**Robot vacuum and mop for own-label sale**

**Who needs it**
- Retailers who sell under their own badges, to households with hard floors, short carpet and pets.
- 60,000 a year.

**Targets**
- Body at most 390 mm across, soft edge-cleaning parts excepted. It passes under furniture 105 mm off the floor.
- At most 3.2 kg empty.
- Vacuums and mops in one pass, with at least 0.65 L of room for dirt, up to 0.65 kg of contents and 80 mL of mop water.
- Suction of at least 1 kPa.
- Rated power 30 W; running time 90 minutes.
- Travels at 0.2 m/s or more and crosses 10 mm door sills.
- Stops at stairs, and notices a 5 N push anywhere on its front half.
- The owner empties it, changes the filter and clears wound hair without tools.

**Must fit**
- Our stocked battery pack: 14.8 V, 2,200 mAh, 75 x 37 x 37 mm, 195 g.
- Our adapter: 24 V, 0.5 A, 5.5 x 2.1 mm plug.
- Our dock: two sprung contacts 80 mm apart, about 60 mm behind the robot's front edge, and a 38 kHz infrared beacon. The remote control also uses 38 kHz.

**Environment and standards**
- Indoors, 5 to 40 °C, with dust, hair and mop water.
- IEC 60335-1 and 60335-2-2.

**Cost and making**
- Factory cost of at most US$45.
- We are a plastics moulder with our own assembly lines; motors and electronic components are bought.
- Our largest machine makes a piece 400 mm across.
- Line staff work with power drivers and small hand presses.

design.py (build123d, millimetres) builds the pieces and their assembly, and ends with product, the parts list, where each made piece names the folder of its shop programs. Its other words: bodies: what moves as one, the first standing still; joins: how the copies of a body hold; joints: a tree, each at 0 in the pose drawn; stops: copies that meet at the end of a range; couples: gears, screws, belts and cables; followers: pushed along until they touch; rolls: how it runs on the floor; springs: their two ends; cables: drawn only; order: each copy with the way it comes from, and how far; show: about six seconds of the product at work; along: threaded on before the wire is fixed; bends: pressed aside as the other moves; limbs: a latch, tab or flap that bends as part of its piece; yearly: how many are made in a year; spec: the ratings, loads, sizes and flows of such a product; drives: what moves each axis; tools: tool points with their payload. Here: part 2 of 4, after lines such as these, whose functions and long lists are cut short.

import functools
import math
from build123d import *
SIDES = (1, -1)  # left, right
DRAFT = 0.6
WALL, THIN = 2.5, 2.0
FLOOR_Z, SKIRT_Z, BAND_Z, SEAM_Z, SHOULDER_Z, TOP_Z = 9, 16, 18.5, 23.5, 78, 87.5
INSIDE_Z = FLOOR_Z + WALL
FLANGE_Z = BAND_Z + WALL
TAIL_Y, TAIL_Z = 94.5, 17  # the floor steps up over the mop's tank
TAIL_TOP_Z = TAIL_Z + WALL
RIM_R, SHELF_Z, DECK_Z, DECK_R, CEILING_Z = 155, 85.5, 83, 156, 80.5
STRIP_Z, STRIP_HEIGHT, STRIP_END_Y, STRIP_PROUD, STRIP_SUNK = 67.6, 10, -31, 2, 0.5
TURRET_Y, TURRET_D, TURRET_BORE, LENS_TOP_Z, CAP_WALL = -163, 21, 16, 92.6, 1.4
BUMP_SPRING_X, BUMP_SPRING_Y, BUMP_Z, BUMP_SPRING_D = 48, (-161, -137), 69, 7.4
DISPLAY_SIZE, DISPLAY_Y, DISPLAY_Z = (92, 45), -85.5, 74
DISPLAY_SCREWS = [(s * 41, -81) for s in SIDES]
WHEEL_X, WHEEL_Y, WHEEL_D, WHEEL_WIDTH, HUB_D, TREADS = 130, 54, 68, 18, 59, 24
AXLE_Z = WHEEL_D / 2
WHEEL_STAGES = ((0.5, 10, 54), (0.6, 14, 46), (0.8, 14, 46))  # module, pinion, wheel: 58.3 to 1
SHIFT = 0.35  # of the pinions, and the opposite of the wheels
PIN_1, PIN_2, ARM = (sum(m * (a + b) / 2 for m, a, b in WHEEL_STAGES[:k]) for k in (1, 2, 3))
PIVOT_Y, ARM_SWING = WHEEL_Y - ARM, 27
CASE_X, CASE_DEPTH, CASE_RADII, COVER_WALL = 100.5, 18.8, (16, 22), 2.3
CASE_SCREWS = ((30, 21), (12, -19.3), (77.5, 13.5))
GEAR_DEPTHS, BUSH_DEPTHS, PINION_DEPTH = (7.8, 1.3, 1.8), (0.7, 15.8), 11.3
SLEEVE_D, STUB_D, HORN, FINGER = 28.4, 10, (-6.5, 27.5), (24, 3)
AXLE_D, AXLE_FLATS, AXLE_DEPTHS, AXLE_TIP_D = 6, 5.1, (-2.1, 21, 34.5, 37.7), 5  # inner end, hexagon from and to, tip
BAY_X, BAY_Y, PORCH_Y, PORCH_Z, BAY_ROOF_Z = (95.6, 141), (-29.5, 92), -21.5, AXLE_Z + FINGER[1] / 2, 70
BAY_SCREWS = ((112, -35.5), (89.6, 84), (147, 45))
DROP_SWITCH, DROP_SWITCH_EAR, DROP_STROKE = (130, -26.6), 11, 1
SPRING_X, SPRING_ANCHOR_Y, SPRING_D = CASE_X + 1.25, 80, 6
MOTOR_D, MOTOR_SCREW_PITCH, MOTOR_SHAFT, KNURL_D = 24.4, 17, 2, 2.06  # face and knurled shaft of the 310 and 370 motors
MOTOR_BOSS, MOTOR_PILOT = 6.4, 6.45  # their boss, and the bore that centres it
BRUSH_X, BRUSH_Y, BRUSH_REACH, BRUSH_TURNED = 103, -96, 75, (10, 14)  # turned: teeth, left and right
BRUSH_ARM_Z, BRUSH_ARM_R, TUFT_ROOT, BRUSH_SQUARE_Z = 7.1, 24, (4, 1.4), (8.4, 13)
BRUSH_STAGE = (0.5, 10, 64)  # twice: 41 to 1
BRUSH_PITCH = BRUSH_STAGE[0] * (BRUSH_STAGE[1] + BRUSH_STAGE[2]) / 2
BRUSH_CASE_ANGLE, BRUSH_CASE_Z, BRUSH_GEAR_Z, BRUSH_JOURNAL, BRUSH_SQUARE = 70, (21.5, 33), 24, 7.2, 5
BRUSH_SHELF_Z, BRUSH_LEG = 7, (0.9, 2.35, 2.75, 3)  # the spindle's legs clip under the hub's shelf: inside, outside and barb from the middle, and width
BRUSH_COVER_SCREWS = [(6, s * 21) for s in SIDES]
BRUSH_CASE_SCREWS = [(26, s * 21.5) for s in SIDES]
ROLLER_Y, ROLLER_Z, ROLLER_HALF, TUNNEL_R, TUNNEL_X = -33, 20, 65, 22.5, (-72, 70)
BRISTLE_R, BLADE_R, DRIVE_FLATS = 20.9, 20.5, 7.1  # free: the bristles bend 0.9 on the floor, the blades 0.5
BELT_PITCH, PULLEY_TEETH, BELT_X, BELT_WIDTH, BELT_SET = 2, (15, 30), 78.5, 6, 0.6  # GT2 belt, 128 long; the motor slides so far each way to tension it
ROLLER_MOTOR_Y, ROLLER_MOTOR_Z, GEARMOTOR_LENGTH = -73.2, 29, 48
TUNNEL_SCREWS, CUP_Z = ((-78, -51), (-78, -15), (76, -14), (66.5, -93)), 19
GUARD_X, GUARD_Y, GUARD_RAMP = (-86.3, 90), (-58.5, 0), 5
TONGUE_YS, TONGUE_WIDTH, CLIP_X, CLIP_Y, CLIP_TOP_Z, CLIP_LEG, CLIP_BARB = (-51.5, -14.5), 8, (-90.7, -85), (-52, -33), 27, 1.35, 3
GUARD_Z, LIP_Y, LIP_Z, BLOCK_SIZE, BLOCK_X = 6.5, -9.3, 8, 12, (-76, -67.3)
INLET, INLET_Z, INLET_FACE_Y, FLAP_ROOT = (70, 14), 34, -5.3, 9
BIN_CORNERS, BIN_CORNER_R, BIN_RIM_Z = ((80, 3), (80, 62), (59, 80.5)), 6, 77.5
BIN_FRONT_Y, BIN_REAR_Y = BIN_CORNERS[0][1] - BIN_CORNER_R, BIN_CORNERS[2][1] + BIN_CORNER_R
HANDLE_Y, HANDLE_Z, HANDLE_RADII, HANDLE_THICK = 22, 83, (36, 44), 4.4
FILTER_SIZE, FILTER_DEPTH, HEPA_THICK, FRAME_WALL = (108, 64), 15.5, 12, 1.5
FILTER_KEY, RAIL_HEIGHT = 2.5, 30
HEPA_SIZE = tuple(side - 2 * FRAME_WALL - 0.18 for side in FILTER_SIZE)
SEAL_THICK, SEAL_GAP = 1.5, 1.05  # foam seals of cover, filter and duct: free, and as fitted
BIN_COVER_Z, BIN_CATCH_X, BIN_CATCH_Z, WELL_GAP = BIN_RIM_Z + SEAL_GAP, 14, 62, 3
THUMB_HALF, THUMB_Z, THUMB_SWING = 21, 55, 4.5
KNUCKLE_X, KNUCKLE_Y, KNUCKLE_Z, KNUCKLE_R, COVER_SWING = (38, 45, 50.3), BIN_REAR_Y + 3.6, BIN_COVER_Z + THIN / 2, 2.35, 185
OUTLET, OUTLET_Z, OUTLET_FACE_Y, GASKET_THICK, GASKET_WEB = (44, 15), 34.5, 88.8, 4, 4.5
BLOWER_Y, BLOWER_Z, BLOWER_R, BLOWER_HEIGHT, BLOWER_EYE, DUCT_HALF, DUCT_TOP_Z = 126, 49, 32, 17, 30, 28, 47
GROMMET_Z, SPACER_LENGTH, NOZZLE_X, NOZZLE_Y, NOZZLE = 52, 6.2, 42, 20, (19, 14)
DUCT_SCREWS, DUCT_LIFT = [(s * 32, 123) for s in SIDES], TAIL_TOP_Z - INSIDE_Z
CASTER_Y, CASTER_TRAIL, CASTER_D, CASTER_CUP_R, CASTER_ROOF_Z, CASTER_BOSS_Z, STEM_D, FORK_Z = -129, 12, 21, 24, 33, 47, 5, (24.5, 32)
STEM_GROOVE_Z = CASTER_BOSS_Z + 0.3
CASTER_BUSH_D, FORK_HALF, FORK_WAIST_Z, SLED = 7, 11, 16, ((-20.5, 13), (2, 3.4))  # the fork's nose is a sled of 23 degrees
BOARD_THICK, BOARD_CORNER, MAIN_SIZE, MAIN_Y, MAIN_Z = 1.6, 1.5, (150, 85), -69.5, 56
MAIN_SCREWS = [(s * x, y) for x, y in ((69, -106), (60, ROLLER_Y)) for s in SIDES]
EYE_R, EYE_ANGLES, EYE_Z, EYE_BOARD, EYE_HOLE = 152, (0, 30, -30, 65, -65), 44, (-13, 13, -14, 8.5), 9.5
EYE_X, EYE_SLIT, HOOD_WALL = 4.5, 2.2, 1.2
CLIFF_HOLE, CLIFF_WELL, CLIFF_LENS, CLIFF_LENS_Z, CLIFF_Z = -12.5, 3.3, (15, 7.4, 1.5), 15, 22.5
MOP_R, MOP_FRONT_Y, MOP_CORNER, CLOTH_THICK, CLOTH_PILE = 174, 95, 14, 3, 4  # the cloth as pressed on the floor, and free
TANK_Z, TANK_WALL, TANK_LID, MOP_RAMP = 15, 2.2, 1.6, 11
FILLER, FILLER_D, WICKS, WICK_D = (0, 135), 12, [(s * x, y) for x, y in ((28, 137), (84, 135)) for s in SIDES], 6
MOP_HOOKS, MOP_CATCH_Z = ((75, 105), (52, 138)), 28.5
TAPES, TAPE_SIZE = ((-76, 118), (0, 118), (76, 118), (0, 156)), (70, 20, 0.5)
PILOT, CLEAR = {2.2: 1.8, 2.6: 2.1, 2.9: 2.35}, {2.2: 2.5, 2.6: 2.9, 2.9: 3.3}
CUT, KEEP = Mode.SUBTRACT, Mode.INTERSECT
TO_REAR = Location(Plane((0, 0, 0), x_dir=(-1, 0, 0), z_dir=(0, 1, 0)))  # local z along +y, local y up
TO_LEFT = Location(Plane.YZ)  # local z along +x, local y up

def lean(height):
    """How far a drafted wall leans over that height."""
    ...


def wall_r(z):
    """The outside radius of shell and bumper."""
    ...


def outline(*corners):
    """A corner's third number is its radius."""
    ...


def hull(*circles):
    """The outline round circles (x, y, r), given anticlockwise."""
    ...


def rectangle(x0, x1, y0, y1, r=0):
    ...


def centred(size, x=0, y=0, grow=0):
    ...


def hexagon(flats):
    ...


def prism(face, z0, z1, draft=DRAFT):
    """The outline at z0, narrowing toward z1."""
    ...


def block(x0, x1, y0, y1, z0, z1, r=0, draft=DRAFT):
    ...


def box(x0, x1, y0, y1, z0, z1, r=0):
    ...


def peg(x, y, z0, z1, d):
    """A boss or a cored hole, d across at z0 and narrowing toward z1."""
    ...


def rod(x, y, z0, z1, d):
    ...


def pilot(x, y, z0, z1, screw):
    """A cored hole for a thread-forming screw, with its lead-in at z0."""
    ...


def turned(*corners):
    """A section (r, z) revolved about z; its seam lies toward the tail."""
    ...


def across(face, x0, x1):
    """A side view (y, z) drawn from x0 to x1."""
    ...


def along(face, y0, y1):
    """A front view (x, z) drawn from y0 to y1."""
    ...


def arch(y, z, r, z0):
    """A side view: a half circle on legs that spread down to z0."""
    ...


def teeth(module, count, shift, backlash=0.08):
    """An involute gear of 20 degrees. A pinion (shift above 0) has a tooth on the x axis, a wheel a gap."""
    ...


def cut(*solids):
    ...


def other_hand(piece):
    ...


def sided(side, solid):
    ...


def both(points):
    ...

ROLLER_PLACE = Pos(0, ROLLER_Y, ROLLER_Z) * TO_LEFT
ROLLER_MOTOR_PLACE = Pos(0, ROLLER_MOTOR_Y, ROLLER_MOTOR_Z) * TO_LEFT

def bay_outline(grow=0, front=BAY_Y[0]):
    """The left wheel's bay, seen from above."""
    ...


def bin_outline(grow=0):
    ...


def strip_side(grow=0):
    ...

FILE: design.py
def make_rub_strip():
    low, high, edge = STRIP_Z - STRIP_HEIGHT / 2, STRIP_Z + STRIP_HEIGHT / 2, 1
    with BuildPart() as part:
        with BuildSketch(Plane.YZ) as section:
            Polygon((wall_r(low) - STRIP_SUNK, low), (wall_r(STRIP_Z) + STRIP_PROUD, low), (wall_r(STRIP_Z) + STRIP_PROUD, high), (wall_r(high) - STRIP_SUNK, high), align=None)
            fillet(section.vertices().sort_by(Axis.X)[-2:], edge)
        revolve(axis=Axis.Z)
        add(strip_side(0.1), mode=KEEP)
    return part.part


def make_turret_lens():
    """Its hollow cone turns light from all round down to the receiver."""
    r, spigot, high = TURRET_D / 2 - 0.2, TURRET_BORE / 2 - 0.08, LENS_TOP_Z - TOP_Z
    with BuildPart() as part:
        with BuildSketch(Plane.XZ):
            Polygon((0, -0.5), (4, -0.5), (4.05, -2.2), (spigot - 0.4, -2.2), (spigot, -1.7), (spigot, 0), (r, 0), (r - 0.1, high), (8, high), (8, high - 1), (0.5, 1), (0, 1), align=None)
        revolve(axis=Axis.Z)
    return part.part


def make_turret_cap():
    with BuildPart() as part:
        Cylinder(TURRET_D / 2 + 0.1, CAP_WALL, align=(Align.CENTER, Align.CENTER, Align.MIN))
        fillet(part.edges().sort_by(Axis.Z)[-1], 0.4)
        add(turned((6.7, 0), (7.95, 0), (7.95, -0.6), (7.7, -0.9), (6.7, -0.9)))
    return part.part


# ---------------------------------------------------------------- wheel modules
def case_outline(grow=0):
    return hull((0, 0, CASE_RADII[0] + grow), (ARM, 0, CASE_RADII[1] + grow))


def make_left_gear_case():
    """The swinging arm: gear case, motor seat, spring horn, and the finger that ends the drop."""
    floor, end = CASE_DEPTH - THIN, BAY_X[1] + THIN + 0.5 - CASE_X
    with BuildPart() as part:
        extrude(case_outline(), CASE_DEPTH, taper=DRAFT)
        extrude(hull((HORN[0] + 1, 12, 4.5), (*HORN, 3.5)), WALL)
        add([peg(x, y, 0, 8, 5.4) for x, y in CASE_SCREWS])
        add(peg(0, 0, CASE_DEPTH, end, SLEEVE_D + 2 * lean(end - CASE_DEPTH)))
        finger = block(-FINGER[0], -13, -FINGER[1] / 2 - 0.05, FINGER[1] / 2 + 0.05, 0, BAY_X[1] - 0.5 - CASE_X)
        add(Rot(0, 0, ARM_SWING) * finger)
        cut(prism(case_outline(-THIN), 0, floor), peg(0, 0, end, CASE_DEPTH, MOTOR_D + 0.7))
        add([peg(PIN_1, 0, floor, GEAR_DEPTHS[0] + 8.2, 6.4), peg(PIN_2, 0, floor, GEAR_DEPTHS[1] + 11.2, 6.4), peg(ARM, 0, floor, BUSH_DEPTHS[1], 13)])
        add([peg(along, 0, CASE_DEPTH, CASE_DEPTH + 1.2, 6.4) for along in (PIN_1, PIN_2)])  # the gear pins stand in blind holes at both ends
        cut(rod(0, 0, floor, CASE_DEPTH, MOTOR_PILOT), *[rod(0, s * MOTOR_SCREW_PITCH / 2, floor, CASE_DEPTH, 3.3) for s in SIDES], rod(*HORN, 0, WALL, 2.5),
            rod(PIN_1, 0, 0, CASE_DEPTH + 0.1, 3.05), peg(PIN_2, 0, GEAR_DEPTHS[1] + 11.2, CASE_DEPTH + 0.1, 3.15), rod(ARM, 0, 0, CASE_DEPTH, 8.94), *[pilot(x, y, 0, 6.5, 2.2) for x, y in CASE_SCREWS])
    return part.part


def make_left_gear_cover():
    stub_end = BAY_X[0] - THIN - 0.2 - CASE_X
    with BuildPart() as part:
        with BuildSketch():
            add(case_outline())
            with Locations(*CASE_SCREWS):
                Circle(2.7)
        extrude(amount=-COVER_WALL)
        add(prism(case_outline(-THIN - 0.1), 0, 1.2, 0).cut(prism(case_outline(-THIN - 1.1), 0, 1.2, 0)))  # dust lip
        add([peg(PIN_1, 0, 0, GEAR_DEPTHS[0] - 0.2, 6.2), peg(PIN_2, 0, 0, GEAR_DEPTHS[1] - 0.2, 6.2), peg(ARM, 0, 0, BUSH_DEPTHS[0], 13)])
        add([peg(0, 0, -COVER_WALL, BAY_X[0] + 0.45 - CASE_X, 13), peg(0, 0, -COVER_WALL, stub_end, STUB_D + 0.08)])
        cut(peg(0, 0, stub_end, -COVER_WALL, 6.5), peg(PIN_1, 0, GEAR_DEPTHS[0], -1.3, 3.22), rod(PIN_2, 0, -1.3, 5, 3.05), rod(ARM, 0, -5, 5, 8.94),
            *[rod(x, y, -COVER_WALL, 0, CLEAR[2.2]) for x, y in CASE_SCREWS])
    return part.part


def spring_notch():
    return block(*centred((SPRING_D + 0.9, 4), SPRING_X, WHEEL_Y), BAY_ROOF_Z + THIN, BAY_ROOF_Z - 6.7)


def make_left_wheel_housing():
    """It covers the wheel and forms the upper halves of the pivot's bearings."""
    with BuildPart() as part:
        add([prism(bay_outline(THIN), FLANGE_Z, PORCH_Z + THIN), prism(bay_outline(THIN, PORCH_Y), FLANGE_Z, BAY_ROOF_Z + THIN)])
        for x, y in BAY_SCREWS:
            inward = (x, y + 4.5) if y < BAY_Y[0] else (x + math.copysign(4.5, WHEEL_X - x), y)
            extrude(Pos(0, 0, FLANGE_Z) * hull((x, y, 3.5), (*inward, 3.5)), WALL)
        cut(prism(bay_outline(), FLANGE_Z, PORCH_Z), prism(bay_outline(0, PORCH_Y), FLANGE_Z, BAY_ROOF_Z))
        # The arm's upper stop bridges to the inner wall; two ribs stiffen the roof and hold the leads that run aft
        stop_z = AXLE_Z + CASE_RADII[1] - lean(7)
        add([block(x0, x1, WHEEL_Y - 1, WHEEL_Y + 1, BAY_ROOF_Z + 1, z) for x0, x1, z in ((CASE_X + 7, CASE_X + 17, stop_z), (BAY_X[0] - 0.4, CASE_X + 9, stop_z + 0.5))])
        add([block(x, x + 1.6, 14, 66, BAY_ROOF_Z + 1, CEILING_Z - 0.6) for x in (105.6, 117.6)])
        x, y = DROP_SWITCH
        add(peg(x - DROP_SWITCH_EAR, y, PORCH_Z + 1, PORCH_Z + THIN + 5, 4.8))
        cut(across(arch(PIVOT_Y, AXLE_Z, STUB_D / 2 + 0.15, FLANGE_Z), BAY_X[0] - 4, BAY_X[0] + 1), across(arch(PIVOT_Y, AXLE_Z, SLEEVE_D / 2 + 0.2, FLANGE_Z), BAY_X[1] - 1, BAY_X[1] + 4))
        cut(*[rod(*at, FLANGE_Z, FLANGE_Z + WALL, CLEAR[2.6]) for at in BAY_SCREWS], rod(x, y, PORCH_Z, PORCH_Z + THIN, 3), pilot(x - DROP_SWITCH_EAR, y, PORCH_Z + THIN + 5, PORCH_Z + 1, 2.2))
        # The spring goes in through a slot, and hooks into the hole behind it
        cut(box(SPRING_X - SPRING_D / 2 - 0.5, SPRING_X + SPRING_D / 2 + 0.5, PIVOT_Y - 5, SPRING_ANCHOR_Y, BAY_ROOF_Z, BAY_ROOF_Z + THIN), rod(SPRING_X, SPRING_ANCHOR_Y + 4, BAY_ROOF_Z, BAY_ROOF_Z + THIN, 3))
        cut(spring_notch())
    return part.part


def make_right_gear_case():
    return other_hand(make_left_gear_case())


def make_right_gear_cover():
    return other_hand(make_left_gear_cover())


def make_right_wheel_housing():
    return other_hand(make_left_wheel_housing())


def make_motor_pinion():
    """Its reamed bore is pressed onto the shaft's knurl while the shaft is backed at its tail."""
    with BuildPart() as part:
        extrude(teeth(*WHEEL_STAGES[0][:2], SHIFT), 5)
        cut(rod(0, 0, 0, 5, MOTOR_SHAFT))
    return part.part


def compound_gear(wheel, pinion, wheel_width, pinion_width, bore):
    """The pinion stands on z = 0, the wheel on the pinion; the wheel's web is thinned."""
    top, rim = pinion_width + wheel_width, wheel[0] * (wheel[2] / 2 - 4.5)
    with BuildPart() as part:
        extrude(teeth(*pinion[:2], SHIFT), pinion_width)
        extrude(Pos(0, 0, pinion_width) * teeth(wheel[0], wheel[2], -SHIFT), wheel_width)
        cut(turned((bore / 2 + 1.8, top), (rim, top), (rim - 0.2, pinion_width + 1.8), (bore / 2 + 2, pinion_width + 1.8)))
        cut(turned((0, 0), (bore / 2 + 0.3, 0), (bore / 2 + lean(top / 2), 0.3), (bore / 2, top / 2), (bore / 2 + lean(top / 2), top), (0, top)))
    return part.part


def make_first_gear():
    return compound_gear(WHEEL_STAGES[0], WHEEL_STAGES[1], 3, 5, 3.12)


def make_second_gear():
    return compound_gear(WHEEL_STAGES[1], WHEEL_STAGES[2], 4, 7, 3.12)


def make_axle_gear():
    module, _, count = WHEEL_STAGES[2]
    length = BUSH_DEPTHS[1] - 1.1 - GEAR_DEPTHS[2]
    with BuildPart() as part:
        extrude(teeth(module, count, -SHIFT), 6)
        cut(turned((5.2, 6), (15, 6), (14.9, 2.2), (5.3, 2.2)))
        add(peg(0, 0, 1, length, 10.7))
        cut(turned((0, 0), (2.97, 0), (2.97, 6), (3.05, length - 0.4), (3.4, length), (0, length)))
    return part.part


def make_axle():
    """Knurled in its gear; the wheel sits on the hexagon behind a DIN 6799 clip."""
    (start, shoulder, end, tip), r = AXLE_DEPTHS, AXLE_TIP_D / 2
    with BuildPart() as part:
        with BuildSketch(Plane.XZ):
            Polygon((0, start), (AXLE_D / 2 - 0.4, start), (AXLE_D / 2, start + 0.4), (AXLE_D / 2, shoulder), (r, shoulder), (r, end + 0.1), (2, end + 0.1),
                    (2, end + 0.85), (r, end + 0.85), (r, tip - 0.4), (r - 0.4, tip), (0, tip), align=None)
        revolve(axis=Axis.Z)
        extrude(Pos(0, 0, shoulder) * hexagon(AXLE_FLATS), end - shoulder - 0.5)
    return part.part


def hub_drum():
    """The hub's outside: a flange, a drum, and twelve ribs that key the tyre. z = 0 is the wheel's middle, +z its outer side."""
    r, half = HUB_D / 2, WHEEL_WIDTH / 2
    drum = turned((0, -half), (r + 1.5, -half), (r + 1.5, 1.2 - half), (r + 0.1, 1.2 - half), (r - 0.1, half - 0.5), (r - 0.6, half), (0, half))
    return drum.fuse(*[Rot(0, 0, 30 * k + 15) * block(r - 1, r + 1.1, -1, 1, 1 - half, half - 3) for k in range(12)])


def make_wheel_hub():
    r, half = HUB_D / 2, WHEEL_WIDTH / 2
    low, web = (CASE_X + depth - WHEEL_X for depth in AXLE_DEPTHS[1:3])
    with BuildPart() as part:
        add(hub_drum())
        cut(turned((0, -half), (r - 1.9, -half), (r - 2.1, half - 3), (21.1, half - 3), (21, web - THIN), (4.8, web - THIN), (4.6, low), (0, low)),
            turned((0, web), (19.1, web), (19.2, half - 1), (r - 2.2, half - 1), (r - 2.1, half), (0, half)))
        add([Rot(0, 0, 60 * k) * block(4, 20.5, -0.75, 0.75, web - 1, -3) for k in range(6)])
        cut(prism(hexagon(AXLE_FLATS + 0.35), low, web))
    return part.part


def make_tyre():
    """Two staggered rows of tread blocks; it is moulded onto the hub."""
    r, half, bore = WHEEL_D / 2, WHEEL_WIDTH / 2, HUB_D / 2 - 2
    with BuildPart() as part:
        with BuildSketch(Plane.XZ):
            Polygon((bore, 1.2 - half), (r - 0.9, 1.2 - half), (r - 0.1, 2 - half), (r, 0), (r - 0.1, half - 0.8), (r - 0.9, half), (bore, half), align=None)
        revolve(axis=Axis.Z)
        cut(hub_drum())
        cut(*[Rot(0, 0, (k + (s > 0) / 2 + 0.25) * 360 / TREADS) * block(r - 1.5, r + 2, -1.6, 1.6, s * half, s * 0.5) for s in SIDES for k in range(TREADS)])
    return part.part


def spring_ends(side):
    """The ends of the drawn tube; the spring's loops reach 2.5 further each, to their seats in horn and roof"""
    return Vector(side * SPRING_X, PIVOT_Y + HORN[0] + 3.7, AXLE_Z + HORN[1]), Vector(side * SPRING_X, SPRING_ANCHOR_Y - 0.1, BAY_ROOF_Z + THIN / 2)


def coil(outer, wire, length):
    with BuildPart() as part:
        with BuildSketch():
            Circle(outer / 2)
            Circle(outer / 2 - wire, mode=CUT)
        extrude(amount=length)
    return part.part


WHEEL_SPRING = (SPRING_D, 0.8, (spring_ends(1)[1] - spring_ends(1)[0]).length)  # outside, wire, fitted length
BUMPER_SPRING = (BUMP_SPRING_D, 0.45, BUMP_SPRING_Y[1] - BUMP_SPRING_Y[0])


def make_wheel_spring():
    return coil(*WHEEL_SPRING)


def make_bumper_spring():
    return coil(*BUMPER_SPRING)


# ---------------------------------------------------------------- side brushes
def brush_case_outline(grow=0):
    big, small = 19 + grow, 14.5 + grow
    return hull((0, 0, big), (BRUSH_PITCH, -0.01, big), (2 * BRUSH_PITCH, 0, small), (BRUSH_PITCH, 0.01, big))


def make_brush_case():
    (low, top), floor = BRUSH_CASE_Z, BRUSH_CASE_Z[0] + 1.8
    with BuildPart() as part:
        add([prism(brush_case_outline(), top, low), peg(0, 0, low, BRUSH_SQUARE_Z[1] + 0.2, 11.2)] + [peg(x, y, top, top - 8, 5.4) for x, y in BRUSH_COVER_SCREWS])
        add([prism(hull((x, y, 3.5), (x - 1.5, 0.7 * y, 3.5)), top, top - THIN, 0) for x, y in BRUSH_CASE_SCREWS])
        cut(prism(brush_case_outline(-1.8), top, floor))
        add([peg(0, 0, floor, BRUSH_GEAR_Z + 0.35, 11), peg(BRUSH_PITCH, 0, floor, BRUSH_GEAR_Z - 0.15, 5), peg(BRUSH_PITCH, 0, low, low - 2.5, 5)])
        cut(peg(0, 0, BRUSH_GEAR_Z + 0.35, FLOOR_Z, BRUSH_JOURNAL + 0.5), rod(BRUSH_PITCH, 0, low - 1.5, top, 2.05),
            *[pilot(x, y, top, top - 6.5, 2.2) for x, y in BRUSH_COVER_SCREWS], *[rod(x, y, top - THIN, top, CLEAR[2.6]) for x, y in BRUSH_CASE_SCREWS])
    return part.part

def make_brush_cover():
    with BuildPart() as part:
        with BuildSketch():
            add(brush_case_outline())
            with Locations(*BRUSH_COVER_SCREWS):
                Circle(2.7)
        extrude(amount=THIN)
        add(prism(brush_case_outline(-1.9), 0, -1, 0).cut(prism(brush_case_outline(-2.9), 0, -1, 0)))  # dust lip
        add([peg(0, 0, 0, -1.7, 6.4), peg(BRUSH_PITCH, 0, 0, -1.85, 5)])
        cut(rod(0, 0, -2, 1, 3.2), rod(BRUSH_PITCH, 0, -2, 1.05, 2.05), rod(2 * BRUSH_PITCH, 0, 0, THIN, MOTOR_PILOT),
            *[rod(2 * BRUSH_PITCH, s * MOTOR_SCREW_PITCH / 2, 0, THIN, 2.3) for s in SIDES], *[rod(x, y, 0, THIN, CLEAR[2.2]) for x, y in BRUSH_COVER_SCREWS])
    return part.part


def make_brush_gear():
    return compound_gear(BRUSH_STAGE, BRUSH_STAGE, 3, 4, 2.12)


def make_brush_spindle():
    """The output gear, with its journals and the split square that drives the brush. Two barbed legs hold the hub until a hand pulls it off."""
    module, _, count = BRUSH_STAGE
    low, top = BRUSH_GEAR_Z + 0.5, BRUSH_GEAR_Z + 3.5
    with BuildPart() as part:
        extrude(Pos(0, 0, low) * teeth(module, count, -SHIFT), top - low)
        cut(turned((4, top), (13.5, top), (13.3, low + 1.8), (4.2, low + 1.8)))
        add([peg(0, 0, low, BRUSH_SQUARE_Z[1], BRUSH_JOURNAL + 0.3), peg(0, 0, top, BRUSH_CASE_Z[1] + 0.85, 3.1)])
        add(block(*centred((BRUSH_SQUARE, BRUSH_SQUARE)), *BRUSH_SQUARE_Z[::-1], 0.5))
        (seat, root), (inside, outside, barb, width), z = BRUSH_SQUARE_Z, BRUSH_LEG, BRUSH_SHELF_Z
        add([along(outline((s * 0.5, seat + 0.6), (s * outside, seat + 0.6), (s * outside, z + 0.25), (s * barb, z - 0.45), (s * barb, z - 0.7), (s * 2, z - 1.7), (s * 0.5, z - 1.7)),
                   -width / 2, width / 2) for s in SIDES])
        cut(box(-inside, inside, -4, 4, 0, root + 0.1), block(0.1 - inside, inside - 0.1, -2, 2, root - 1, low))
    return part.part


def tuft_root():
    return box(12, BRUSH_ARM_R + 2, -TUFT_ROOT[0] / 2, TUFT_ROOT[0] / 2, BRUSH_ARM_Z - TUFT_ROOT[1] / 2, BRUSH_ARM_Z + TUFT_ROOT[1] / 2)


def make_brush_hub():
    """A shallow dome that slides over sills, moulded round the roots of three tufts; its neck turns inside the chassis's collar, and keeps hair out."""
    z, top, low, seat, neck = BRUSH_ARM_Z, FLOOR_Z - 0.3, 5, BRUSH_SQUARE_Z[0], BRUSH_SQUARE_Z[1] - 0.3
    with BuildPart() as part:
        with BuildSketch(Plane.XZ):
            Polygon((0, low), (6, low), (11.8, z - 0.7), (12, z), (11.9, top), (9.8, top), (9.7, z + 0.6), (5.1, z + 0.2), (5, neck), (0, neck), align=None)
        revolve(axis=Axis.Z)
        arm = outline((10, -3.8), (BRUSH_ARM_R, -3.1), (BRUSH_ARM_R, 3.1), (10, 3.8))
        add([Rot(0, 0, 120 * k) * prism(arm, z, z + s * (top - z), draft) for k in range(3) for s, draft in zip(SIDES, (3, 20))])
        cut(*[Rot(0, 0, 120 * k) * tuft_root() for k in range(3)])
        cut(block(*centred((BRUSH_SQUARE + 0.2, BRUSH_SQUARE + 0.2)), neck, seat), box(*centred((2 * BRUSH_LEG[1] + 0.3, BRUSH_LEG[3] + 0.3)), low, seat + 1), rod(0, 0, low, BRUSH_SHELF_Z, 6.8))
    return part.part


def make_tuft():
    """Nylon bristles that fan out and bend down to the floor."""
    strands, spread, parted = 11, 8.5, 42
    half, rise, start = TUFT_ROOT[0] / 2, TUFT_ROOT[1] / 2, BRUSH_ARM_R + 2
    width = lambda r: half + (spread - half) * ((r - start) / (BRUSH_REACH - start)) ** 1.2
    plan = [(start, -half), (parted, -width(parted))]
    for k in range(strands):
        y, tip = spread * (2 * k / (strands - 1) - 1), BRUSH_REACH - 1.2 * (k % 3)
        notch = parted + 6 + 4 * (k % 2)
        plan += [(tip, y - 0.45), (tip, y + 0.45)] + [(notch, width(notch) * (2 * (k + 1) / strands - 1))] * (k < strands - 1)
    with BuildPart() as part:
        with BuildSketch(Plane.XZ):
            with BuildLine():
                Spline((start, BRUSH_ARM_Z + rise), (48, 3.7), (BRUSH_REACH, 2.6), tangents=((1, -0.22), (1, 0)))
                Polyline((BRUSH_REACH, 2.6), (BRUSH_REACH, 1.8), (56, 1.95), (BRUSH_REACH, 0.8), (BRUSH_REACH, 0.05))
                Spline((BRUSH_REACH, 0.05), (48, 1.6), (start, BRUSH_ARM_Z - rise), tangents=((-1, 0.01), (-1, 0.25)))
                Line((start, BRUSH_ARM_Z - rise), (start, BRUSH_ARM_Z + rise))
            make_face()
        extrude(amount=spread + 1, both=True)
        add(prism(outline(*plan, (parted, width(parted)), (start, half)), 0, FLOOR_Z, 0), mode=KEEP)
        add(tuft_root())
    return part.part


# ---------------------------------------------------------------- roller
def tunnel_room():
    room = across(arch(ROLLER_Y, ROLLER_Z, TUNNEL_R, INSIDE_Z), -99, 99).intersect(block(*TUNNEL_X, -99, 99, INSIDE_Z, 60)).solid()
    return room.fuse(block(-38, 38, ROLLER_Y - 1, ROLLER_Y + TUNNEL_R + 0.3, INSIDE_Z, ROLLER_Z + TUNNEL_R + 0.5))


def tunnel_mouth():
    return TO_REAR * block(*centred(INLET, 0, INLET_Z), INLET_FACE_Y, ROLLER_Y + TUNNEL_R - 2, 2)


def idle_notch():
    return block(*centred((8, BLOCK_SIZE + 0.6), TUNNEL_X[0], ROLLER_Y), INSIDE_Z, ROLLER_Z + BLOCK_SIZE / 2 + 0.1)


def screw_cup(x, y):
    """It stands over a boss of the chassis."""
    return peg(x, y, INSIDE_Z, CUP_Z + THIN, 9.6)


def cup_hollow(x, y):
    return peg(x, y, INSIDE_Z, CUP_Z, 6.1).fuse(rod(x, y, CUP_Z, CUP_Z + THIN, CLEAR[2.6]))


def make_roller_housing():
    (x0, x1), apex = TUNNEL_X, ROLLER_Z + TUNNEL_R + THIN
    with BuildPart() as part:
        add(across(arch(ROLLER_Y, ROLLER_Z, TUNNEL_R + THIN, INSIDE_Z), -99, 99))
        add(block(x0 - THIN, x1 + THIN, -99, 99, INSIDE_Z, 60), mode=KEEP)
        # The mouth toward the bin
        add(block(-40, 40, ROLLER_Y - 3, ROLLER_Y + TUNNEL_R + THIN + 0.3, INSIDE_Z, apex + 0.5))
        add(TO_REAR * block(*centred(INLET, 0, INLET_Z, GASKET_WEB), ROLLER_Y + TUNNEL_R + 1, INLET_FACE_Y, 2))
        # The motor's plate and the bearing's boss
        add(across(arch(ROLLER_MOTOR_Y, ROLLER_MOTOR_Z, 14, INSIDE_Z), x1, x1 + THIN).fuse(block(x1, x1 + THIN, ROLLER_MOTOR_Y, ROLLER_Y - 15, INSIDE_Z, ROLLER_MOTOR_Z + 4)))
        add(ROLLER_PLACE * peg(0, 0, x1, x1 + THIN + 5, 21.9))
        add([screw_cup(x, y) for x, y in TUNNEL_SCREWS] + [peg(x, y, apex - 1, MAIN_Z, 5.7) for x, y in MAIN_SCREWS[2:]])
        add(box(x1 - 3, x1 + THIN, TUNNEL_SCREWS[3][1], ROLLER_MOTOR_Y - 11, INSIDE_Z, INSIDE_Z + 2.8))
        cut(tunnel_room(), *[cup_hollow(x, y) for x, y in TUNNEL_SCREWS], *[pilot(x, y, MAIN_Z, apex + 0.5, 2.6) for x, y in MAIN_SCREWS[2:]])
        cut(tunnel_mouth(), idle_notch())
        cut(ROLLER_PLACE * rod(0, 0, x1 + THIN, x1 + THIN + 5, 18.96), ROLLER_PLACE * rod(0, 0, x1 - 1, x1 + THIN, 16))  # 6800 bearing
        slots = [hull((-BELT_SET, up, d / 2), (BELT_SET, up, d / 2)) for up, d in ((0, 7.3), (MOTOR_SCREW_PITCH / 2, 3.3), (-MOTOR_SCREW_PITCH / 2, 3.3))]
        cut(*[ROLLER_MOTOR_PLACE * prism(slot, x1, x1 + THIN, 0) for slot in slots])
    return part.part


def guard_clip():
    """The outside of the guard's hairpin."""
    return block(*CLIP_X, *CLIP_Y, FLOOR_Z, CLIP_TOP_Z)


def clip_barb_spans():
    return (CLIP_Y[0] + 0.1, CLIP_Y[0] + CLIP_BARB), (CLIP_Y[1] - CLIP_BARB, CLIP_Y[1] - 0.1)


def make_roller_guard():
    """It frames the roller, carries the floor lip, and locks the idle end's block. Every edge that can meet a sill is a ramp.
    Two tongues hook over the floor at one end; at the other a thumb squeezes the hairpin clip, and the guard swings out."""
    (x0, x1), (y0, y1), edge, hooked = GUARD_X, GUARD_Y, FLOOR_Z - 0.6, INSIDE_Z + 0.05
    window = centred((2 * ROLLER_HALF + 6, 37), 0, ROLLER_Y)
    with BuildPart() as part:
        add(across(outline((y0, FLOOR_Z), (y0, edge), (y0 + GUARD_RAMP, GUARD_Z), (y1 - GUARD_RAMP, GUARD_Z), (y1, edge), (y1, FLOOR_Z)), x0, x1))
        add(along(outline((x0, FLOOR_Z), (x0, edge), (x0 + 3, GUARD_Z), (x1 - 3, GUARD_Z), (x1, edge), (x1, FLOOR_Z)), y0, y1), mode=KEEP)
        cut(box(*window, GUARD_Z, FLOOR_Z), across(outline((window[3], GUARD_Z), (window[3] + 4.3, GUARD_Z), (window[3], edge)), *window[:2]))
        cut(box(-ROLLER_HALF - 0.2, ROLLER_HALF + 0.2, LIP_Y - 0.2, y1, GUARD_Z, LIP_Z))
        add([block(BLOCK_X[0] - 2.3, BLOCK_X[0] - 0.1, ROLLER_Y - 6, ROLLER_Y + 6, FLOOR_Z, ROLLER_Z + 4),
             block(BLOCK_X[0] - 1, BLOCK_X[0] + 6, ROLLER_Y - 1, ROLLER_Y + 1, FLOOR_Z, ROLLER_Z - BLOCK_SIZE / 2 - 0.05)])
        tongue = outline((x1 - 1.9, FLOOR_Z), (x1, FLOOR_Z), (x1, hooked), (x1 + 2, hooked), (x1 + 2.8, hooked + 0.5), (x1 + 2.8, hooked + 1.6), (x1 - 1.8, hooked + 1.6))
        add([along(tongue, y - TONGUE_WIDTH / 2, y + TONGUE_WIDTH / 2) for y in TONGUE_YS])
        add(guard_clip().cut(block(CLIP_X[0] + CLIP_LEG, CLIP_X[1] - CLIP_LEG + 0.05, y0, y1, FLOOR_Z, CLIP_TOP_Z - CLIP_LEG)))
        barb = outline((CLIP_X[0] + 0.5, hooked), (CLIP_X[0] - 1, hooked), (CLIP_X[0] - 1, hooked + 0.6), (CLIP_X[0] + 0.5, hooked + 4))
        add([along(barb, *span) for span in clip_barb_spans()])
    return part.part


def make_floor_lip():
    """An extruded section: its foot lies in the guard's rebate, and its blade trails to the floor and folds up flush."""
    knee, drop = LIP_Y + 5.4, LIP_Z - 0.8
    with BuildPart() as part:
        with BuildSketch():
            Polygon((LIP_Y, LIP_Z), (LIP_Y, LIP_Z - 1), (knee - 0.4, LIP_Z - 1), (knee + drop - 0.7, 0.1), (knee + drop, 0.8), (knee, LIP_Z), align=None)
        extrude(amount=ROLLER_HALF, both=True, dir=(0, 0, 1))
    return part.part


def make_roller_core():
    """An extruded section with four T-slots."""
    with BuildPart() as part:
        with BuildSketch():
            Circle(11)
            add(hexagon(8), mode=CUT)
            with PolarLocations(0, 4):
                add([rectangle(7, 9.5, -2, 2), rectangle(9, 12, -1, 1)], mode=CUT)
            with PolarLocations(10.8, 4, 45):
                Circle(3.8, mode=CUT)
        extrude(amount=ROLLER_HALF, both=True)
    return part.part


def make_roller_blade():
    with BuildPart() as part:
        with BuildSketch():
            add([rectangle(7.05, 9.45, -1.95, 1.95), outline((9, -0.95), (11, -0.95), (BLADE_R, -0.5), (BLADE_R, 0.5), (11, 0.95), (9, 0.95))])
        extrude(amount=ROLLER_HALF, both=True)
    return part.part


def make_bristle_strip():
    with BuildPart() as part:
        with BuildSketch():
            add([rectangle(7.05, 9.45, -1.95, 1.95), rectangle(9, 11, -0.95, 0.95)])
        extrude(amount=ROLLER_HALF, both=True)
        tuft = outline((10, -0.9), (BRISTLE_R, -1.5), (BRISTLE_R, 1.5), (10, 0.9))
        add([prism(tuft, 6.5 * k - 63.75, 6.5 * k - 59.75, 0) for k in range(20)])
    return part.part


def roller_cap(stub):
    """Its hexagon is pressed into the core, and its disc keeps the strips in."""
    with BuildPart() as part:
        add([rod(0, 0, 0, THIN, 24), prism(hexagon(8.06), 0, -3, 0), prism(hexagon(8.06), -3, -10), stub])
        cut(peg(0, 0, -10, THIN + 3.5, 3.2))
    return part.part


def make_drive_cap():
    """Its hexagon is nearly straight, and keeps its grip over the roller's end play; the chamfered tip finds the socket's countersink."""
    tip, play, taper = THIN + 5.3, 0.15, 1.5
    point = turned((0, THIN), (6, THIN), (6, tip - 2.8), (3.2, tip), (0, tip))
    return roller_cap(prism(hexagon(DRIVE_FLATS - play), THIN, tip, taper).intersect(point).solid())


def make_idle_cap():
    return roller_cap(peg(0, 0, THIN, THIN + 7, 6.5))


def make_idle_block():
    length = BLOCK_X[1] - BLOCK_X[0]
    with BuildPart() as part:
        add(block(*centred((BLOCK_SIZE, BLOCK_SIZE), grow=0.05), 0, length, 2.5))
        cut(peg(0, 0, length, length - 6.9, 6.65))
    return part.part


def pulley_r(count):
    return count * BELT_PITCH / (2 * math.pi) - 0.254


def pulley_section(count):
    with BuildSketch() as sketch:
        Circle(pulley_r(count))
        with PolarLocations(pulley_r(count) - 0.2, count):
            Circle(0.56, mode=CUT)
    return sketch.face()


def make_roller_pulley():
    """Its journal is pressed into the bearing and takes the drive cap's hexagon; z is the robot's x."""
    start, end, seat = BELT_X - 0.4, BELT_X + BELT_WIDTH + 0.4, TUNNEL_X[1] + THIN
    r, mouth = pulley_r(PULLEY_TEETH[1]), ROLLER_HALF + THIN + 1.3
    with BuildPart() as part:
        extrude(Pos(0, 0, start) * pulley_section(PULLEY_TEETH[1]), end - start)
        add([rod(0, 0, end, end + 1, 2 * r + 2.6), peg(0, 0, start, seat + 5, 12), peg(0, 0, seat + 5, mouth, 10.09)])
        cut(prism(hexagon(DRIVE_FLATS), mouth, seat + 2), turned((0, mouth), (4.3, mouth), (3.3, mouth + 1), (0, mouth + 1)), peg(0, 0, end + 1, start + 1.5, 2 * r - 5), peg(0, 0, start + 1.5, seat + 3.5, 6))
    return part.part


def make_motor_pulley():
    start, end = BELT_X - 0.4, BELT_X + BELT_WIDTH + 0.4
    with BuildPart() as part:
        extrude(Pos(0, 0, start) * pulley_section(PULLEY_TEETH[0]), end - start)
        add(rod(0, 0, start - 1, start, 2 * pulley_r(PULLEY_TEETH[0]) + 2.6))
        cut(rod(0, 0, start - 1, end, 3.96).cut(box(1.48, 3, -3, 3, start - 1, end)))  # on a 4 mm D shaft
    return part.part


def make_belt():
    small, large = (pulley_r(count) for count in PULLEY_TEETH)
    loop = lambda grow: hull((ROLLER_MOTOR_Y - ROLLER_Y, ROLLER_MOTOR_Z - ROLLER_Z, small + grow), (0, 0, large + grow))
    with BuildPart() as part:
        extrude(loop(0.7), BELT_WIDTH)
        extrude(loop(0.01), BELT_WIDTH, mode=CUT)
    return part.part


# ---------------------------------------------------------------- bin and air path
def bin_room():
    return prism(bin_outline(-THIN), BIN_RIM_Z, INSIDE_Z + THIN)


def filter_front(z):
    """Where the filter frame's front face lies at that height, with its seal pressed."""
    return BIN_REAR_Y - THIN - lean(BIN_RIM_Z - z) - SEAL_GAP - FILTER_DEPTH - 0.05


def filter_rails():
    """They keep the filter upright while the bin is tipped; turned back to front, its keys land on them."""
    floor, play = INSIDE_Z + THIN, lean(RAIL_HEIGHT)
    half, front = FILTER_SIZE[0] / 2 + 0.2, filter_front(floor)
    slot = block(-half - play, half + play, front - play, front + 20, floor + RAIL_HEIGHT, floor)
    return [block(s * (half - 4), s * (half + THIN), front - THIN, front + 10, floor, floor + RAIL_HEIGHT).cut(slot) for s in SIDES]


def filter_fence(root, tip):
    """A rib round three sides of the filter frame, with a lead-in: it presses the frame onto its seal."""
    half, front = FILTER_SIZE[0] / 2 + 0.2, filter_front(root)
    lead_in = block(-half - 0.7, half + 0.7, front - 0.7, front + 20, tip, tip + math.copysign(1.2, root - tip), draft=35)
    return box(-half - 1.8, half + 1.8, front - 1.8, front + 12, root, tip).cut(box(-half, half, front, front + 20, root, tip), lead_in)


def grille(y0, y1, draft):
    """The outlet's five slots, too narrow for a finger."""
    slot = (OUTLET[0] - 4 * 1.5) / 5
    return [TO_REAR * block(*centred((slot, OUTLET[1]), k * (slot + 1.5), OUTLET_Z), y0, y1, 1.5, draft) for k in range(-2, 3)]


def make_bin():
    with BuildPart() as part:
        add([prism(bin_outline(), BIN_RIM_Z, INSIDE_Z), prism(bin_outline(1), BIN_RIM_Z, BIN_RIM_Z - THIN, 0)])
        chamfer(part.faces().sort_by(Axis.Z)[0].edges(), 1.2)  # it leads the bin in between the gaskets
        cut(bin_room())
        add([filter_fence(INSIDE_Z + THIN, INSIDE_Z + THIN + 3), *filter_rails()])
        # Two barbs for the cover's thumb latch in front, and two knuckles for its hinge behind
        y, z, rim = BIN_FRONT_Y, BIN_CATCH_Z, BIN_RIM_Z - THIN
        for s in SIDES:
            add(across(outline((y + 0.5, z), (y - 2, z), (y - 2, z + 0.6), (y + 0.5, z + 4.6)), s * BIN_CATCH_X - 4, s * BIN_CATCH_X + 4))
            x0, x1 = sorted(s * x for x in KNUCKLE_X[:2])
            add(across(arch(KNUCKLE_Y, KNUCKLE_Z, KNUCKLE_R, rim), x0 - 1, x1 + 1).intersect(block(x0, x1, 0, 99, rim, 99)).solid())
            add(box(x0 + 0.1, x1 - 0.1, BIN_REAR_Y, KNUCKLE_Y - 1, rim, BIN_RIM_Z - 0.3))
            cut(TO_LEFT * rod(KNUCKLE_Y, KNUCKLE_Z, x0 - 1, x1 + 1, 2.15))
        cut(TO_REAR * box(*centred(INLET, 0, INLET_Z), BIN_FRONT_Y - 1, BIN_FRONT_Y + 4, 2))
        cut(*grille(BIN_REAR_Y - 4, BIN_REAR_Y + 1, 0))
    return part.part


def flat_seal(outside, inside, thick=SEAL_THICK):
    with BuildPart() as part:
        extrude(outside, thick)
        extrude(inside, thick, mode=CUT)
    return part.part


def make_bin_seal():
    return flat_seal(bin_outline(1), bin_outline(-THIN - 0.1))


def handle_lugs():
    return [s * (HANDLE_RADII[1] + 1.7) for s in SIDES]


def catch_windows():
    return [box(*centred((8.6, 10), s * BIN_CATCH_X, BIN_FRONT_Y), BIN_CATCH_Z - 0.05, BIN_CATCH_Z + 5) for s in SIDES]


def make_bin_cover():
    """Hinged behind; a thumb under the lip of its one latch lets go and lifts it. A deep lip inside the rim stiffens it on its seal."""
    top, low, y = BIN_COVER_Z + THIN, BIN_COVER_Z - 6, BIN_FRONT_Y
    with BuildPart() as part:
        extrude(Pos(0, 0, BIN_COVER_Z) * bin_outline(WELL_GAP - 0.3), THIN)
        add(prism(bin_outline(-THIN - 0.2), BIN_COVER_Z, low, 2.5).cut(prism(bin_outline(-THIN - 1.7), low, BIN_COVER_Z), box(*centred((FILTER_SIZE[0] + 2 * FILTER_KEY + 1, 20), 0, BIN_REAR_Y), 0, 99)))
        add([filter_fence(BIN_COVER_Z, BIN_COVER_Z - 3), box(-40, 40, BIN_REAR_Y - 12, BIN_REAR_Y - 10.5, BIN_RIM_Z + 0.2, BIN_COVER_Z)])
        add(block(-THUMB_HALF, THUMB_HALF, y - 2.7, y - 1.05, BIN_COVER_Z, THUMB_Z + 2).cut(*catch_windows()))
        add(across(outline((y - 1.3, THUMB_Z + 2.2), (y - 2.45, THUMB_Z + 3.2), (y - 6.5, THUMB_Z + 1.3), (y - 6.5, THUMB_Z), (y - 5.8, THUMB_Z)), -11, 11))
        for s in SIDES:
            add(TO_LEFT * rod(KNUCKLE_Y, KNUCKLE_Z, s * (KNUCKLE_X[1] + 0.3), s * KNUCKLE_X[2], 2 * KNUCKLE_R))
            cut(box(s * (KNUCKLE_X[0] - 0.3), s * (KNUCKLE_X[1] + 0.3), KNUCKLE_Y - KNUCKLE_R - 0.2, 99, low, top), TO_LEFT * rod(KNUCKLE_Y, KNUCKLE_Z, s * KNUCKLE_X[1], s * 99, 1.98))
        for x in handle_lugs():
            add(across(arch(HANDLE_Y, HANDLE_Z, 3, top), x - 2, x + 2).intersect(block(x - 1.5, x + 1.5, 0, 99, top, 99)).solid())
            add(block(0.84 * x, x, HANDLE_Y - HANDLE_THICK / 2 - 1.8, HANDLE_Y - HANDLE_THICK / 2, top, HANDLE_Z + 3.5))  # stops the raised handle
            cut(TO_LEFT * rod(HANDLE_Y, HANDLE_Z, x - 2, x + 2, 1.98))
        add(box(-8, 8, HANDLE_Y + HANDLE_RADII[0] + 3, HANDLE_Y + HANDLE_RADII[0] + 5, top, HANDLE_Z - HANDLE_THICK / 2))  # the handle's rest
    return part.part


def make_bin_handle():
    inner, outer = HANDLE_RADII
    with BuildPart() as part:
        with BuildSketch(Plane.XZ):
            with Locations(((inner + outer) / 2, 0)):
                RectangleRounded(outer - inner, HANDLE_THICK, 1)
        revolve(axis=Axis.Z, revolution_arc=180)
        add([TO_LEFT * rod(0, 0, s * (inner + 1), s * outer, HANDLE_THICK - 0.02) for s in SIDES])
        cut(*[TO_LEFT * peg(0, 0, s * outer, s * (outer - 5.5), 2.3) for s in SIDES])
    return part.part


def make_inlet_flap():
    """It hangs inside the inlet, and the air lifts it."""
    with BuildPart() as part:
        extrude(rectangle(-INLET[0] / 2 - 3, INLET[0] / 2 + 3, -INLET[1] / 2 - 2, INLET[1] / 2 + 8, 2), 0.5)
    return part.part


def make_filter_frame():
    """z = 0 lies toward the bin's rear wall; the grid faces the dirt. Two keys let it in one way round, and a finger lifts it by the tab."""
    width, height = FILTER_SIZE
    with BuildPart() as part:
        add([block(*centred(FILTER_SIZE), 0, FILTER_DEPTH, 3), box(*centred((width + 2 * FILTER_KEY, height - 12)), 0, FRAME_WALL)])
        cut(block(*centred(FILTER_SIZE, grow=-FRAME_WALL), 0, FILTER_DEPTH - FRAME_WALL, 1.5))
        with BuildSketch(Plane.XY.offset(FILTER_DEPTH)):
            with GridLocations((width - 8) / 5, (height - 8) / 2, 5, 2):
                RectangleRounded((width - 8) / 5 - 2.5, (height - 8) / 2 - 2.5, 1.5)
        extrude(amount=-FRAME_WALL, mode=CUT)
        add(block(-12, 12, height / 2 - 5, height / 2 - 3.4, FILTER_DEPTH, FILTER_DEPTH + 9))
    return part.part


def make_filter_seal():
    """It is stuck to the HEPA filter's card frame, and is changed with it."""
    return flat_seal(rectangle(*centred(HEPA_SIZE), 1.5), rectangle(*centred(HEPA_SIZE, grow=-3.1), 1))


def make_prefilter():
    with BuildPart() as part:
        extrude(rectangle(*centred(FILTER_SIZE, grow=-FRAME_WALL - 0.2), 1.5), 2)
    return part.part


def make_hepa_filter():
    """Pleated paper in a card frame."""
    with BuildPart() as part:
        extrude(rectangle(*centred(HEPA_SIZE), 1.5), HEPA_THICK)
        for k in range(-11, 12):
            pleat = outline((4 * k - 1.7, 0), (4 * k + 1.7, 0), (4 * k, HEPA_THICK - 1))
            cut(along(pleat, 3.2 - HEPA_SIZE[1] / 2, HEPA_SIZE[1] / 2 - 3.2))
    return part.part


def gasket(opening):
    return flat_seal(rectangle(*centred(opening, grow=GASKET_WEB), 2), rectangle(*centred(opening), 2), GASKET_THICK)


def make_inlet_gasket():
    return gasket(INLET)


def make_outlet_gasket():
    return gasket(OUTLET)


def duct_outline(grow=0, r=1.2):
    x, y = DUCT_HALF - r + grow, OUTLET_FACE_Y + 1 + r - grow
    return hull((x, y, r), (0, DUCT_SCREWS[0][1], DUCT_HALF + grow), (-x, y, r))


def duct_room():
    return prism(duct_outline(-THIN), TAIL_TOP_Z, DUCT_TOP_Z - THIN)


def duct_mouth():
    return grille(OUTLET_FACE_Y - 1, OUTLET_FACE_Y + 6, DRAFT)


def make_blower_duct():
    with BuildPart() as part:
        add([prism(duct_outline(), TAIL_TOP_Z, DUCT_TOP_Z)] + [Pos(0, 0, DUCT_LIFT) * screw_cup(x, y) for x, y in DUCT_SCREWS])
        add(TO_REAR * box(*centred(OUTLET, 0, OUTLET_Z, GASKET_WEB), OUTLET_FACE_Y, OUTLET_FACE_Y + 2, 3))
        cut(duct_room(), rod(0, BLOWER_Y, DUCT_TOP_Z - THIN, DUCT_TOP_Z, BLOWER_EYE), *[Pos(0, 0, DUCT_LIFT) * cup_hollow(x, y) for x, y in DUCT_SCREWS])
        cut(*duct_mouth(), box(-99, 99, 0, 200, 0, TAIL_TOP_Z + SEAL_GAP))
    return part.part


def make_duct_seal():
    return flat_seal(duct_outline(0.5, 1.7), duct_outline(-THIN - 0.7))


def make_blower_gasket():
    with BuildPart() as part:
        with BuildSketch():
            Circle(BLOWER_EYE / 2 + 6)
            Circle(BLOWER_EYE / 2, mode=CUT)
        extrude(amount=3)
    return part.part


def make_exhaust_foam():
    """A collar that damps the jet's hiss and leaves the nozzle open."""
    return flat_seal(rectangle(*centred(NOZZLE, grow=5.5), 3), rectangle(*centred(NOZZLE), 1), 5)


# ---------------------------------------------------------------- caster
def fork_rooms():
    """The roller's hood, cored from below, and the sled's hollow, cored from above."""
    (y0, z0), (y1, z1) = SLED
    over_sled = across(outline((y0, z0 + 2.2), (y1, z1 + 2.2), (y1, 30), (y0, 30)), -20, 20)
    return block(-8.35, 8.35, -5, 30, 0, FORK_Z[1] - 3), block(THIN - FORK_HALF, FORK_HALF - THIN, y0 + THIN, -7.1, FORK_WAIST_Z + 1.5, 0).intersect(over_sled).solid()


def make_caster_fork():
    """Its sled lifts the nose over a sill, and leaves the roller a step of 3.4."""
    (low, top), (nose, keel), waist = FORK_Z, SLED, FORK_WAIST_Z
    side = outline(nose, keel, (CASTER_TRAIL - 4, keel[1]), (CASTER_TRAIL + 4.2, 8), (CASTER_TRAIL + 4.8, waist), (CASTER_TRAIL - 1, top - 0.5),
                   (-6.9, top - 0.5), (-7.1, waist + 1.5), (nose[0] + 0.05, waist + 1.5), (nose[0] - 0.05, waist))
    with BuildPart() as part:
        add([block(-FORK_HALF, FORK_HALF, -30, 30, waist, z) for z in (0, top)])
        add(across(side, -20, 20), mode=KEEP)
        cut(*fork_rooms())
        add([peg(0, 0, top - 1, low, 10.6), rod(0, 0, top - 1, top, 8)])  # the stem's boss, and a narrow thrust face
        cut(rod(0, 0, low, top, STEM_D - 0.06), TO_LEFT * rod(CASTER_TRAIL, CASTER_D / 2, -12, 12, 2.95))
    return part.part


def make_caster_roller():
    r, half = CASTER_D / 2, 7.5
    with BuildPart() as part:
        with BuildSketch(Plane.XZ):
            with BuildLine():
                ThreePointArc((r - 2, -half), (r, 0), (r - 2, half))
                Polyline((r - 2, half), (6.9, half), (6.8, 1), (3.6, 1), (3.5, half + 0.5), (1.65, half + 0.5), (1.56, 0), (1.65, -half - 0.5),
                         (3.5, -half - 0.5), (3.6, -1), (6.8, -1), (6.9, -half), (r - 2, -half))
            make_face()
        revolve(axis=Axis.Z)
    return part.part


def make_caster_stem():
    """Knurled in the fork; it turns in an acetal bush, and a DIN 6799 clip hangs it there with 0.3 of end play."""
    r, low, groove = STEM_D / 2, FORK_Z[0], STEM_GROOVE_Z
    with BuildPart() as part:
        with BuildSketch(Plane.XZ):
            Polygon((0, low - 1.6), (3.7, low - 1.6), (4, low - 1.3), (4, low), (r, low), (r, groove), (2, groove), (2, groove + 0.75), (r, groove + 0.75),
                    (r, groove + 2.2), (r - 0.4, groove + 2.6), (0, groove + 2.6), align=None)
        revolve(axis=Axis.Z)
    return part.part


# ---------------------------------------------------------------- mop
def mop_outline(grow=0, front=MOP_FRONT_Y):
    with BuildSketch() as sketch:
        with BuildLine():
            half = math.sqrt((MOP_R + grow) ** 2 - (front - grow) ** 2)
            ThreePointArc((half, front - grow), (0, MOP_R + grow), (-half, front - grow))
            Line((-half, front - grow), (half, front - grow))
        make_face()
        fillet(sketch.vertices(), MOP_CORNER + grow)
    return sketch.face()


def under_mop_ramp(lift=0):
    """The carrier's leading edge is a ramp that begins level with the belly."""
    return across(outline((MOP_FRONT_Y - MOP_RAMP, 2 * FLOOR_Z - CLOTH_THICK + lift), (MOP_FRONT_Y - MOP_RAMP, -9), (MOP_FRONT_Y + 3 * MOP_RAMP, 3 * CLOTH_THICK - 2 * FLOOR_Z + lift)), -200, 200)


def tank_room():
    """With the rebate for its lid."""
    water = prism(mop_outline(-TANK_WALL), TANK_Z, CLOTH_THICK + TANK_WALL, 1).cut(under_mop_ramp(TANK_WALL + 0.3))
    return water.fuse(prism(mop_outline(-TANK_WALL / 2), TANK_Z, TANK_Z - TANK_LID, 0))


def make_mop_carrier():
    """The tub of a flat tank of 0.1 litre."""
    floor = CLOTH_THICK + TANK_WALL
    with BuildPart() as part:
        add(prism(mop_outline(), TANK_Z, CLOTH_THICK, 1))
        fillet(part.faces().sort_by(Axis.Z)[0].edges(), 1.5)
        cut(under_mop_ramp(), tank_room())
        add([block(s * x - 0.75, s * x + 0.75, MOP_FRONT_Y + 16, y, floor - 0.5, TANK_Z - TANK_LID) for x, y in ((16, 160), (48, 152), (72, 142)) for s in SIDES])  # baffles carry the lid
        cut(*[rod(x, y, CLOTH_THICK, floor, WICK_D - 0.3) for x, y in WICKS])
        cut(*[box(*centred(TAPE_SIZE, x, y, 0.3), CLOTH_THICK, CLOTH_THICK + 2 * TAPE_SIZE[2]) for x, y in TAPES])
    return part.part


def make_tank_lid():
    """Glued into the carrier. Six pads bear on the chassis and leave the exhaust a gap."""
    z = MOP_CATCH_Z
    with BuildPart() as part:
        extrude(Pos(0, 0, TANK_Z - TANK_LID) * mop_outline(-TANK_WALL / 2 - 0.1), TANK_LID, dir=(0, 0, 1))
        add([block(x - 0.7, x + 0.7, y - 3, y + 3, TANK_Z, TAIL_Z) for x, y in both(((48, 101), (118, 116), (32, 160)))])
        for x, y in MOP_HOOKS:
            hook = outline((x - 1.95, TANK_Z), (x - 0.3, TANK_Z), (x - 0.15, z - 0.1), (x + 0.7, z + 0.75), (x + 0.7, z + 1.2), (x - 0.7, z + 3.6), (x - 1.6, z + 3.6))
            hook = along(hook, y - 5, y + 5).intersect(block(0, 99, y - 4.1, y + 4.1, TANK_Z, 40)).solid()
            add([sided(s, hook) for s in SIDES])
        cut(rod(*FILLER, 0, TANK_Z, FILLER_D))
    return part.part


def make_filler_plug():
    """Its bead snaps under the lid, and a pinhole lets air in as the water goes."""
    r, under = FILLER_D / 2, -TANK_LID - 0.05
    with BuildPart() as part:
        with BuildSketch(Plane.XZ):
            Polygon((0.65, 1.2), (r + 2.5, 1.2), (r + 2.5, 0), (r + 0.15, 0), (r + 0.15, under), (r + 0.6, under - 0.3), (r - 0.5, -4), (r - 1.6, -4), (r - 1.8, 0), (0.65, 0), align=None)
        revolve(axis=Axis.Z)
        extrude(rectangle(r + 1, r + 10, -3, 3, 2), 1.2)  # the tab
    return part.part


def make_wick():
    with BuildPart() as part:
        add(rod(0, 0, 0, 6, WICK_D))
    return part.part


def make_mop_cloth():
    with BuildPart() as part:
        extrude(mop_outline(-1, MOP_FRONT_Y + MOP_RAMP), CLOTH_PILE)
    return part.part


# ---------------------------------------------------------------- boards
def board(extent, holes, d):
    with BuildPart() as part:
        with BuildSketch():
            add(rectangle(*extent, BOARD_CORNER))
            with Locations(*holes):
                Circle(d / 2, mode=CUT)
        extrude(amount=BOARD_THICK)
    return part.part


MAIN_BOARD = (centred(MAIN_SIZE), [(x, y - MAIN_Y) for x, y in MAIN_SCREWS], 3.0)  # extent, holes, their size
DISPLAY_BOARD = (centred(DISPLAY_SIZE), [(x, y - DISPLAY_Y) for x, y in DISPLAY_SCREWS], 2.4)
OBSTACLE_BOARD = (EYE_BOARD, [(s * EYE_HOLE, 0) for s in SIDES], 2.4)
CLIFF_BOARD = ((CLIFF_HOLE - 3, 14.5, -5, 5), [(CLIFF_HOLE, 0)], 2.4)

# The main board's sockets: the edge that each faces, and its place along that edge, from the board's middle
SOCKETS = {"right eye": ("front", -41), "right nose cliff": ("front", -29.5), "nose eye": ("front", -18), "bumper": ("front", -5.5), "pads": ("front", 5),
           "roller": ("front", 15), "left nose cliff": ("front", 29.5), "left eye": ("front", 41),
           "rocker": ("rear", -48), "jack": ("rear", -36), "display": ("rear", 10), "blower": ("rear", 40), "battery": ("right", 26.2),
           **{f"{edge} {name}": (edge, at) for edge in ("left", "right") for name, at in (("brush", -29), ("side eye", -19.8), ("side cliff", -8.6), ("wheel", 5.6))},
           "right gate": ("front", -52), "left gate": ("front", 52)}
EDGES = {"front": (0, -1), "rear": (0, 1), "left": (1, 0), "right": (-1, 0)}
EYE_SOCKET, CLIFF_SOCKET, DISPLAY_SOCKET = (0, 4.5), (10.5, 0), (22, DISPLAY_SIZE[1] / 2 - 4)


def socket_spot(name, inset):
    """Where a socket stands on the main board, so far in from its edge."""
    edge, at = SOCKETS[name]
    x, y = EDGES[edge]
    return (x * (MAIN_SIZE[0] / 2 - inset), at) if x else (at, y * (MAIN_SIZE[1] / 2 - inset))


def make_main_board():
    return board(*MAIN_BOARD)


def make_display_board():
    return board(*DISPLAY_BOARD)


def make_obstacle_board():
    return board(*OBSTACLE_BOARD)


def eye_channels():
    """The inside of a hood: a channel and a slit for the diode and for the receiver, and a pocket between them."""
    front, high = EYE_BOARD[2], 4.2
    rooms = [block(-1.2, 1.2, front + HOOD_WALL, -3.8, 0, high)]
    for s in SIDES:
        rooms += [block(s * EYE_X - 2.15, s * EYE_X + 2.15, front + HOOD_WALL, 3, 0, high), block(*centred((EYE_SLIT, 4), s * EYE_X, front + 1), 0, high - 0.6)]
    return rooms


def make_eye_hood():
    """Its slits stand so far apart and so near the window that none of the beam which the window mirrors reaches the receiver."""
    half, high = EYE_X + 2.15 + HOOD_WALL, 4.2 + HOOD_WALL
    with BuildPart() as part:
        add([block(-half, half, EYE_BOARD[2], -2.6, 0, high), block(-0.7, 0.7, -3, 1, 0, high - 0.4)])
        add([prism(hull((s * EYE_HOLE, 0, 2.4), (s * half, -6, 1)), 0, HOOD_WALL, 0) for s in SIDES])
        cut(*eye_channels(), *[rod(s * EYE_HOLE, 0, 0, HOOD_WALL, 2.4) for s in SIDES])
    return part.part


def make_cliff_board():
    return board(*CLIFF_BOARD)


def make_cliff_lens():
    with BuildPart() as part:
        extrude(rectangle(*centred(CLIFF_LENS), 1), CLIFF_LENS[2])
    return part.part


# ---------------------------------------------------------------- bought parts
def make_screw(d, length, head_d, head_height, pointed=True):
    """A cross-recessed pan head; the shank points to -z."""
    tip = (0.1 * d, 0.8 * d) if pointed else (0.38 * d, 0.12 * d)
    with BuildPart() as part:
        with BuildSketch(Plane.XZ):
            Polygon((0, -length), (tip[0], -length), (d / 2, tip[1] - length), (d / 2, 0), (head_d / 2, 0), (head_d / 2, 0.55 * head_height), (head_d / 3, head_height), (0, head_height), align=None)
        revolve(axis=Axis.Z)
        cut(*[Rot(0, 0, a) * box(*centred((0.55 * head_d, 0.14 * head_d)), 0.35 * head_height, head_height) for a in (0, 90)])
    return part.part


def make_tapping_screw(d, length):
    return make_screw(d, length, round(1.9 * d, 1), 0.83 * d)
